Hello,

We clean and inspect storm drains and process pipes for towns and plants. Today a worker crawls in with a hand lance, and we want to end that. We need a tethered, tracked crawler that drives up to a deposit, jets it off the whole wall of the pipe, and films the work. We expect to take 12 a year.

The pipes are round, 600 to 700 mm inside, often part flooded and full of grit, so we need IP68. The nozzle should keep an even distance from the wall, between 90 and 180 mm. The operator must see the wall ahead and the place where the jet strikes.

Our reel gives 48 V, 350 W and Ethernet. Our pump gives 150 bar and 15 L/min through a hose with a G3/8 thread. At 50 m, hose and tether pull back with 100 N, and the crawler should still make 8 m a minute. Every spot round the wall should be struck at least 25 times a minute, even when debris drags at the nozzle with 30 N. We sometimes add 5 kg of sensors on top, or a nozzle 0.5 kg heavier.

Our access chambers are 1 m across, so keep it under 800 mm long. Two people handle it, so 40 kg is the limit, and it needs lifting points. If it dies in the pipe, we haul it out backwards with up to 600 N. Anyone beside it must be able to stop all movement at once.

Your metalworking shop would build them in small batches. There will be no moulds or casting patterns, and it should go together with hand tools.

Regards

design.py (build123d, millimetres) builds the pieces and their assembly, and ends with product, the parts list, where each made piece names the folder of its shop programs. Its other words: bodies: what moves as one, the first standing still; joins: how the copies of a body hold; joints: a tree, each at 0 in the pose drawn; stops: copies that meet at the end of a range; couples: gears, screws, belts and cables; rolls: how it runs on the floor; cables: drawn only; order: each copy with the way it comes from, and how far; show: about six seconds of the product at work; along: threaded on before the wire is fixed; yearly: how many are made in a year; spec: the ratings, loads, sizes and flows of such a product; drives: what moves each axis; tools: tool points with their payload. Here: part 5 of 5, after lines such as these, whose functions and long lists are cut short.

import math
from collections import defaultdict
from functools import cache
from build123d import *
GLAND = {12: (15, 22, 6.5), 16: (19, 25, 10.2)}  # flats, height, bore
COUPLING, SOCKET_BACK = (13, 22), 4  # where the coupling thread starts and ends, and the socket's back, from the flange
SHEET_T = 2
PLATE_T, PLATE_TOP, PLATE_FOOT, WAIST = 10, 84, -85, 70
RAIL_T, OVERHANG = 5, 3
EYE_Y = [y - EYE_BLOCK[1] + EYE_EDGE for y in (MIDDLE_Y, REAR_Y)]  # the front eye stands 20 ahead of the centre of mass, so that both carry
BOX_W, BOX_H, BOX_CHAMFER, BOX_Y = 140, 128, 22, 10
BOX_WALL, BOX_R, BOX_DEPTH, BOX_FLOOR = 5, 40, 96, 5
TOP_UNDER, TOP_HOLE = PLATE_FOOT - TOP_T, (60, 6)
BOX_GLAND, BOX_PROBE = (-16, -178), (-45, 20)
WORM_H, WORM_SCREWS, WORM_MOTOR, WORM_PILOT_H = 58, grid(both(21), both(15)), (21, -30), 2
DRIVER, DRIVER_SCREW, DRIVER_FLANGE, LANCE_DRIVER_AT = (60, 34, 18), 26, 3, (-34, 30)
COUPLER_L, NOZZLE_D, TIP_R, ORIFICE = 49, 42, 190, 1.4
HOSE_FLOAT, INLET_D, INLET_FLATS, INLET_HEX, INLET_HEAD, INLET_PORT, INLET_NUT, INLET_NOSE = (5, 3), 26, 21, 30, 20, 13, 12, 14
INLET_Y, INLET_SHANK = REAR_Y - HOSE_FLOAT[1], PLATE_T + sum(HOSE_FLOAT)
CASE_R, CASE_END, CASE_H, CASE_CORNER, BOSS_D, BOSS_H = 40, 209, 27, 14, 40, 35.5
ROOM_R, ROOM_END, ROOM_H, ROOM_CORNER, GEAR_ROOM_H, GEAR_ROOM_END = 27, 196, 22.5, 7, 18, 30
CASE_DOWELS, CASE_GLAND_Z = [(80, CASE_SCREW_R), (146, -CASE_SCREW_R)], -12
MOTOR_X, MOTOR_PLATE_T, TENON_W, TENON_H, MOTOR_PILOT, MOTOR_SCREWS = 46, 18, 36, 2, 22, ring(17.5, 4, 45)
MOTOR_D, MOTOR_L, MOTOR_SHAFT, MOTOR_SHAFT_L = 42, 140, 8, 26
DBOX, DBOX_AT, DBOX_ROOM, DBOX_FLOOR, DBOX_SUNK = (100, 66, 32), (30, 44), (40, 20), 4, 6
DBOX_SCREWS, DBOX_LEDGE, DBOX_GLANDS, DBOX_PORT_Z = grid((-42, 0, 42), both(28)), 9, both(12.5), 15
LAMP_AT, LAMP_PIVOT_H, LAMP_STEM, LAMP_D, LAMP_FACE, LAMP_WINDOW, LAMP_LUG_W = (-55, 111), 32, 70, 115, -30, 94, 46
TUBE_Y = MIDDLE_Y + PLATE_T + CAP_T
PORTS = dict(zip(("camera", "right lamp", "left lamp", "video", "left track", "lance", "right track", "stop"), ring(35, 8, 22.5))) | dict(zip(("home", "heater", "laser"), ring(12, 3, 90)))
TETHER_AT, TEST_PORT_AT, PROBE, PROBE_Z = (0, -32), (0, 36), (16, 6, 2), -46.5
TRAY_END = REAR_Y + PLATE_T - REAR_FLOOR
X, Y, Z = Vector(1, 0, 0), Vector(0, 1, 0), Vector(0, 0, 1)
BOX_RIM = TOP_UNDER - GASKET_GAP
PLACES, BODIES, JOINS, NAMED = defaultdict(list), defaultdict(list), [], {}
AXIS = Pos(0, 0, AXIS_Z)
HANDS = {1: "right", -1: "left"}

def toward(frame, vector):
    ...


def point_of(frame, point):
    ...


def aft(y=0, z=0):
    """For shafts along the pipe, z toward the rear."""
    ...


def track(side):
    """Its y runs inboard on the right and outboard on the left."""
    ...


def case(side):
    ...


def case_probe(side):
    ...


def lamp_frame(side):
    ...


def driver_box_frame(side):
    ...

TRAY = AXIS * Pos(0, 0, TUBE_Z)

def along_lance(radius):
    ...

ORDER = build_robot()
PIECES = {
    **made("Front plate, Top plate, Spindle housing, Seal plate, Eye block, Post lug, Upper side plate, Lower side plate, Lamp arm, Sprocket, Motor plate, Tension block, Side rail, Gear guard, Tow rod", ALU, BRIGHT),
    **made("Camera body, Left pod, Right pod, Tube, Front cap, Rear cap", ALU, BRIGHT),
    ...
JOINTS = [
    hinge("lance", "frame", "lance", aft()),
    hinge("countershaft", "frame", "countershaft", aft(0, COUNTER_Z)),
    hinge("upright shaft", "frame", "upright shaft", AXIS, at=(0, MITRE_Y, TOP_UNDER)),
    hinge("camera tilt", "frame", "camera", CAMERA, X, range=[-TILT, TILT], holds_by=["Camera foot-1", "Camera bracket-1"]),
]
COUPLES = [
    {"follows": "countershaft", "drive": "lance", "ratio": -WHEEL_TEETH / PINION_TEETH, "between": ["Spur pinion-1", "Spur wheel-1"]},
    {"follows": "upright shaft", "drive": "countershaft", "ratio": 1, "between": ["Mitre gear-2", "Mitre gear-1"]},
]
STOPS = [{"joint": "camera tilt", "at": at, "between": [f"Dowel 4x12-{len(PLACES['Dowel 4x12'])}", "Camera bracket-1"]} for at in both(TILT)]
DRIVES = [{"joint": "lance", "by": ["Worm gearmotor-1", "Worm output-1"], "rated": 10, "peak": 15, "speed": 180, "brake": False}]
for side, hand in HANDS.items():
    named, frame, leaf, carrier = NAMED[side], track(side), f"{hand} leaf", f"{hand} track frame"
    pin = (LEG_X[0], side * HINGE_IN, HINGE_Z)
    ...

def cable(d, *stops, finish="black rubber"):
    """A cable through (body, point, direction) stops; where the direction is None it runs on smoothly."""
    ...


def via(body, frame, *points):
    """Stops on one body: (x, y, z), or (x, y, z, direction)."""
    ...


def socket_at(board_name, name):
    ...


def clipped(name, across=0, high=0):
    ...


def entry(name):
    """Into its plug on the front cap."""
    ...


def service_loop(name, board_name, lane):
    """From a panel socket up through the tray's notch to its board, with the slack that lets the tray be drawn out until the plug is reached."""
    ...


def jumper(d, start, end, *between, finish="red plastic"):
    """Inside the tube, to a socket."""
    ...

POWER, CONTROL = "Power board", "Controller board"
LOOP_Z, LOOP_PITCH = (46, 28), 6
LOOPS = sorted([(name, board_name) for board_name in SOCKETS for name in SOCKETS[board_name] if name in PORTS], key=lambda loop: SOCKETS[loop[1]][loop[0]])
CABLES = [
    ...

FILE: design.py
    cable(6, *via("frame", AXIS, (LANCE_DRIVER_AT[0], 32, TOP_UNDER - DRIVER[2], -Z), (-24, 42, -162), (BOX_GLAND[0], BOX_Y + BOX_W / 2 - 7, BOX_GLAND[1], Y), (BOX_GLAND[0], BOX_Y + BOX_W / 2 + GLAND[12][1], BOX_GLAND[1], Y),
                  (-15, 147, -153)), *entry("lance")),
    cable(4, *via("frame", AXIS, (LANCE_DRIVER_AT[0] + 8, 18, TOP_UNDER - DRIVER[2], -Z), (WORM_MOTOR[0] - 28.5, 18, TOP_UNDER + WORM_MOTOR[1] - 3, X))),
    cable(1.5, *via("frame", AXIS, (*BOX_PROBE, BOX_RIM - BOX_DEPTH + PROBE[2], Z), (-48, -12, -172), (-54, 8, -150), (*BOX_PROBE, TOP_UNDER - DRIVER[2], Z)), finish="blue plastic"),
    *[service_loop(name, board_name, LOOP_PITCH * (k - len(LOOPS) / 2)) for k, (name, board_name) in enumerate(LOOPS)],
    cable(2, *via("frame", TRAY, (PORTS["video"][0], TUBE_Y + SOCKET_BACK, PORTS["video"][1], Y), (-33, 266, -12), (-34, 295, -43, Y), (-34, 375, -43, Y), (-34, 383, -35, Z), (-34, 375, -27, -Y), (-30, 323, -27, -Y), (-30, 312, -16, Z)), finish="blue plastic"),
    cable(3, *via("frame", TRAY, (4, TRAY_END, TETHER_AT[1], -Y), (4, 416, TETHER_AT[1], -Y), (4, 406, -22, Z)), finish="red plastic"),
    cable(2, *via("frame", TRAY, (7, TRAY_END, TETHER_AT[1] - 3, -Y), (18, 390, -35), (22, 352, -30), (22, 334, -16, Z)), finish="red plastic"),
    cable(3, *via("frame", TRAY, (-4, TRAY_END, TETHER_AT[1], -Y), (-16, 390, -34), (-16, 350, -30), (-16, 336, -16, Z)), finish="blue plastic"),
    jumper(3, (-31, 410, -14, -X), socket_at(POWER, "24 V"), (-53, 414, 2, Z), (-38, 422, 24)),
    jumper(2, (22, 294, -9, -Y), socket_at(CONTROL, "12 V"), (14, 272, 6), (-18, 284, 22)),
    jumper(2, (-24, 300, -9, -Y), socket_at(CONTROL, "serial"), (-22, 274, 4), (-15, 284, 20), finish="blue plastic"),
    jumper(2, (0, TRAY_END - PROBE[2], PROBE_Z, -Y), socket_at(CONTROL, "leak"), (0, 305, PROBE_Z, -Y), (0, 271, 0, Z), (0, 282, 23, Y), finish="blue plastic"),
    jumper(2, (*socket_at(CONTROL, "link"), Z), socket_at(POWER, "link"), (22, 343, 24, Y), finish="grey plastic"),
]
# The leads of lamps and tracks hang in loops, with slack for the whole splay and reach
LAMP_LOOPS = {1: ([(194, 130, 39), (168, 181, 54), (119, 158, 29)], -5.4, [(56, 155, -49), (23, 174, -61)]), -1: ([(-194, 146, 41), (-165, 198, 53), (-118, 182, 27)], 4.2, [(-53, 166, -48), (-25, 175, -60)])}
TRACK_LOOPS = {1: [(70, 249, -197), (31, 219, -203), (30, 157, -181), (19, 158, -141)], -1: [(-70, 249, -197), (-31, 219, -203), (-34, 157, -171), (-34, 157, -125)]}
for side, hand in HANDS.items():
    carrier, rim, frame = f"{hand} track frame", driver_box_frame(side), track(side)
    gland = lambda y: [(DRIVER_SCREW - 5, y, -DBOX_PORT_Z, X), (DBOX_ROOM[0], y, -DBOX_PORT_Z, X), (DBOX[0] / 2 + GLAND[12][1], y, -DBOX_PORT_Z, X)]
    (inner, outer), (loop, across, inside) = DBOX_GLANDS[::-side], LAMP_LOOPS[side]
    CABLES += [
        cable(5, *via(f"{hand} lamp", lamp_frame(side), (18, 0, LAMP_STEM, X)), *via("frame", AXIS, *loop), *clipped(hand, across), *via("frame", AXIS, *inside), *entry(f"{hand} lamp")),
        cable(6, *via(carrier, rim, *gland(inner)), *via("frame", AXIS, *TRACK_LOOPS[side]), *entry(f"{hand} track")),
        cable(6, *via(carrier, rim, *gland(outer)), *via(carrier, frame, (120, side * 24, -57), (126, side * 2, -21)),
              *via(carrier, case(side), (CASE_END + GLAND[12][1], 0, CASE_GLAND_Z, -X), (MOTOR_X + MOTOR_L, 0, CASE_GLAND_Z, -X))),
        cable(1, *via(carrier, case_probe(side), (PROBE[0] / 2, 0, PROBE[2] / 2, X)), *via(carrier, case(side), (ROOM_END - 3, side * 15, -16), (MOTOR_X + MOTOR_L, side * 8, CASE_GLAND_Z + 2, -X)), finish="blue plastic"),
    ]

product = {
    "name": "Tracked in-pipe jet cleaning and inspection crawler",
    "yearly": 12,
    "pieces": PIECES,
    "bodies": {"frame": BODIES["frame"], **BODIES},
    "joins": JOINS,  # dowels, pins, bush and lip seals grip by their oversize, keys sit in their keyways and standoffs clinch; all are drawn size on size
    "joints": JOINTS,
    "stops": STOPS,
    "couples": COUPLES,
    "drives": DRIVES,
    # The payloads are estimates: a heavier nozzle, and sensors on the hood.
    "tools": [{"on": "Nozzle tip-1", "at": point_of(along_lance(TIP_R), (0, 0, 0)), "payload_kg": 0.5}, {"on": "Hood-1", "at": point_of(AXIS, (0, sum(EYE_Y) / 2, PLATE_TOP + RAIL_T + SHEET_T)), "payload_kg": 5}],
    "rolls": {"along": [0, -1, 0], "wheels": [[f"{hand} track", NAMED[side]["sprocket"]] for side, hand in HANDS.items()]},
    "cables": CABLES,
    "order": ORDER,
    "show": [
        {"light": True, "seconds": 0.6},
        {"move": {"roll": 180}, "seconds": 1.4},
        {"move": {"lance": 720, "roll": 420}, "seconds": 4, "steady": True},
    ],
    "spec": {"grams": 30000, "volts": 48, "watts": 350, "ip": 68, "mates": [["Inlet union-1", "G3/8"]],
             "loads": [{"on": "Nozzle plug-1", "newtons": 43, "way": toward(along_lance(0), -Z)}, {"on": "Lance-1", "newtons": 48, "way": [0, 0, -1]},  # the jet turned up, with the payload
                       {"on": "Eye bolt-1", "newtons": 600, "way": [0, 1, 0]}, {"in": "Lance-1", "bar": 150}],
             "flows": [{"of": "water", "bar": 150, "in": point_of(aft(INLET_Y + INLET_SHANK + INLET_HEAD - 2), (0, 0, 0)), "out": point_of(along_lance(TIP_R - 4), (0, 0, 0)), "bore": ORIFICE}]},
}
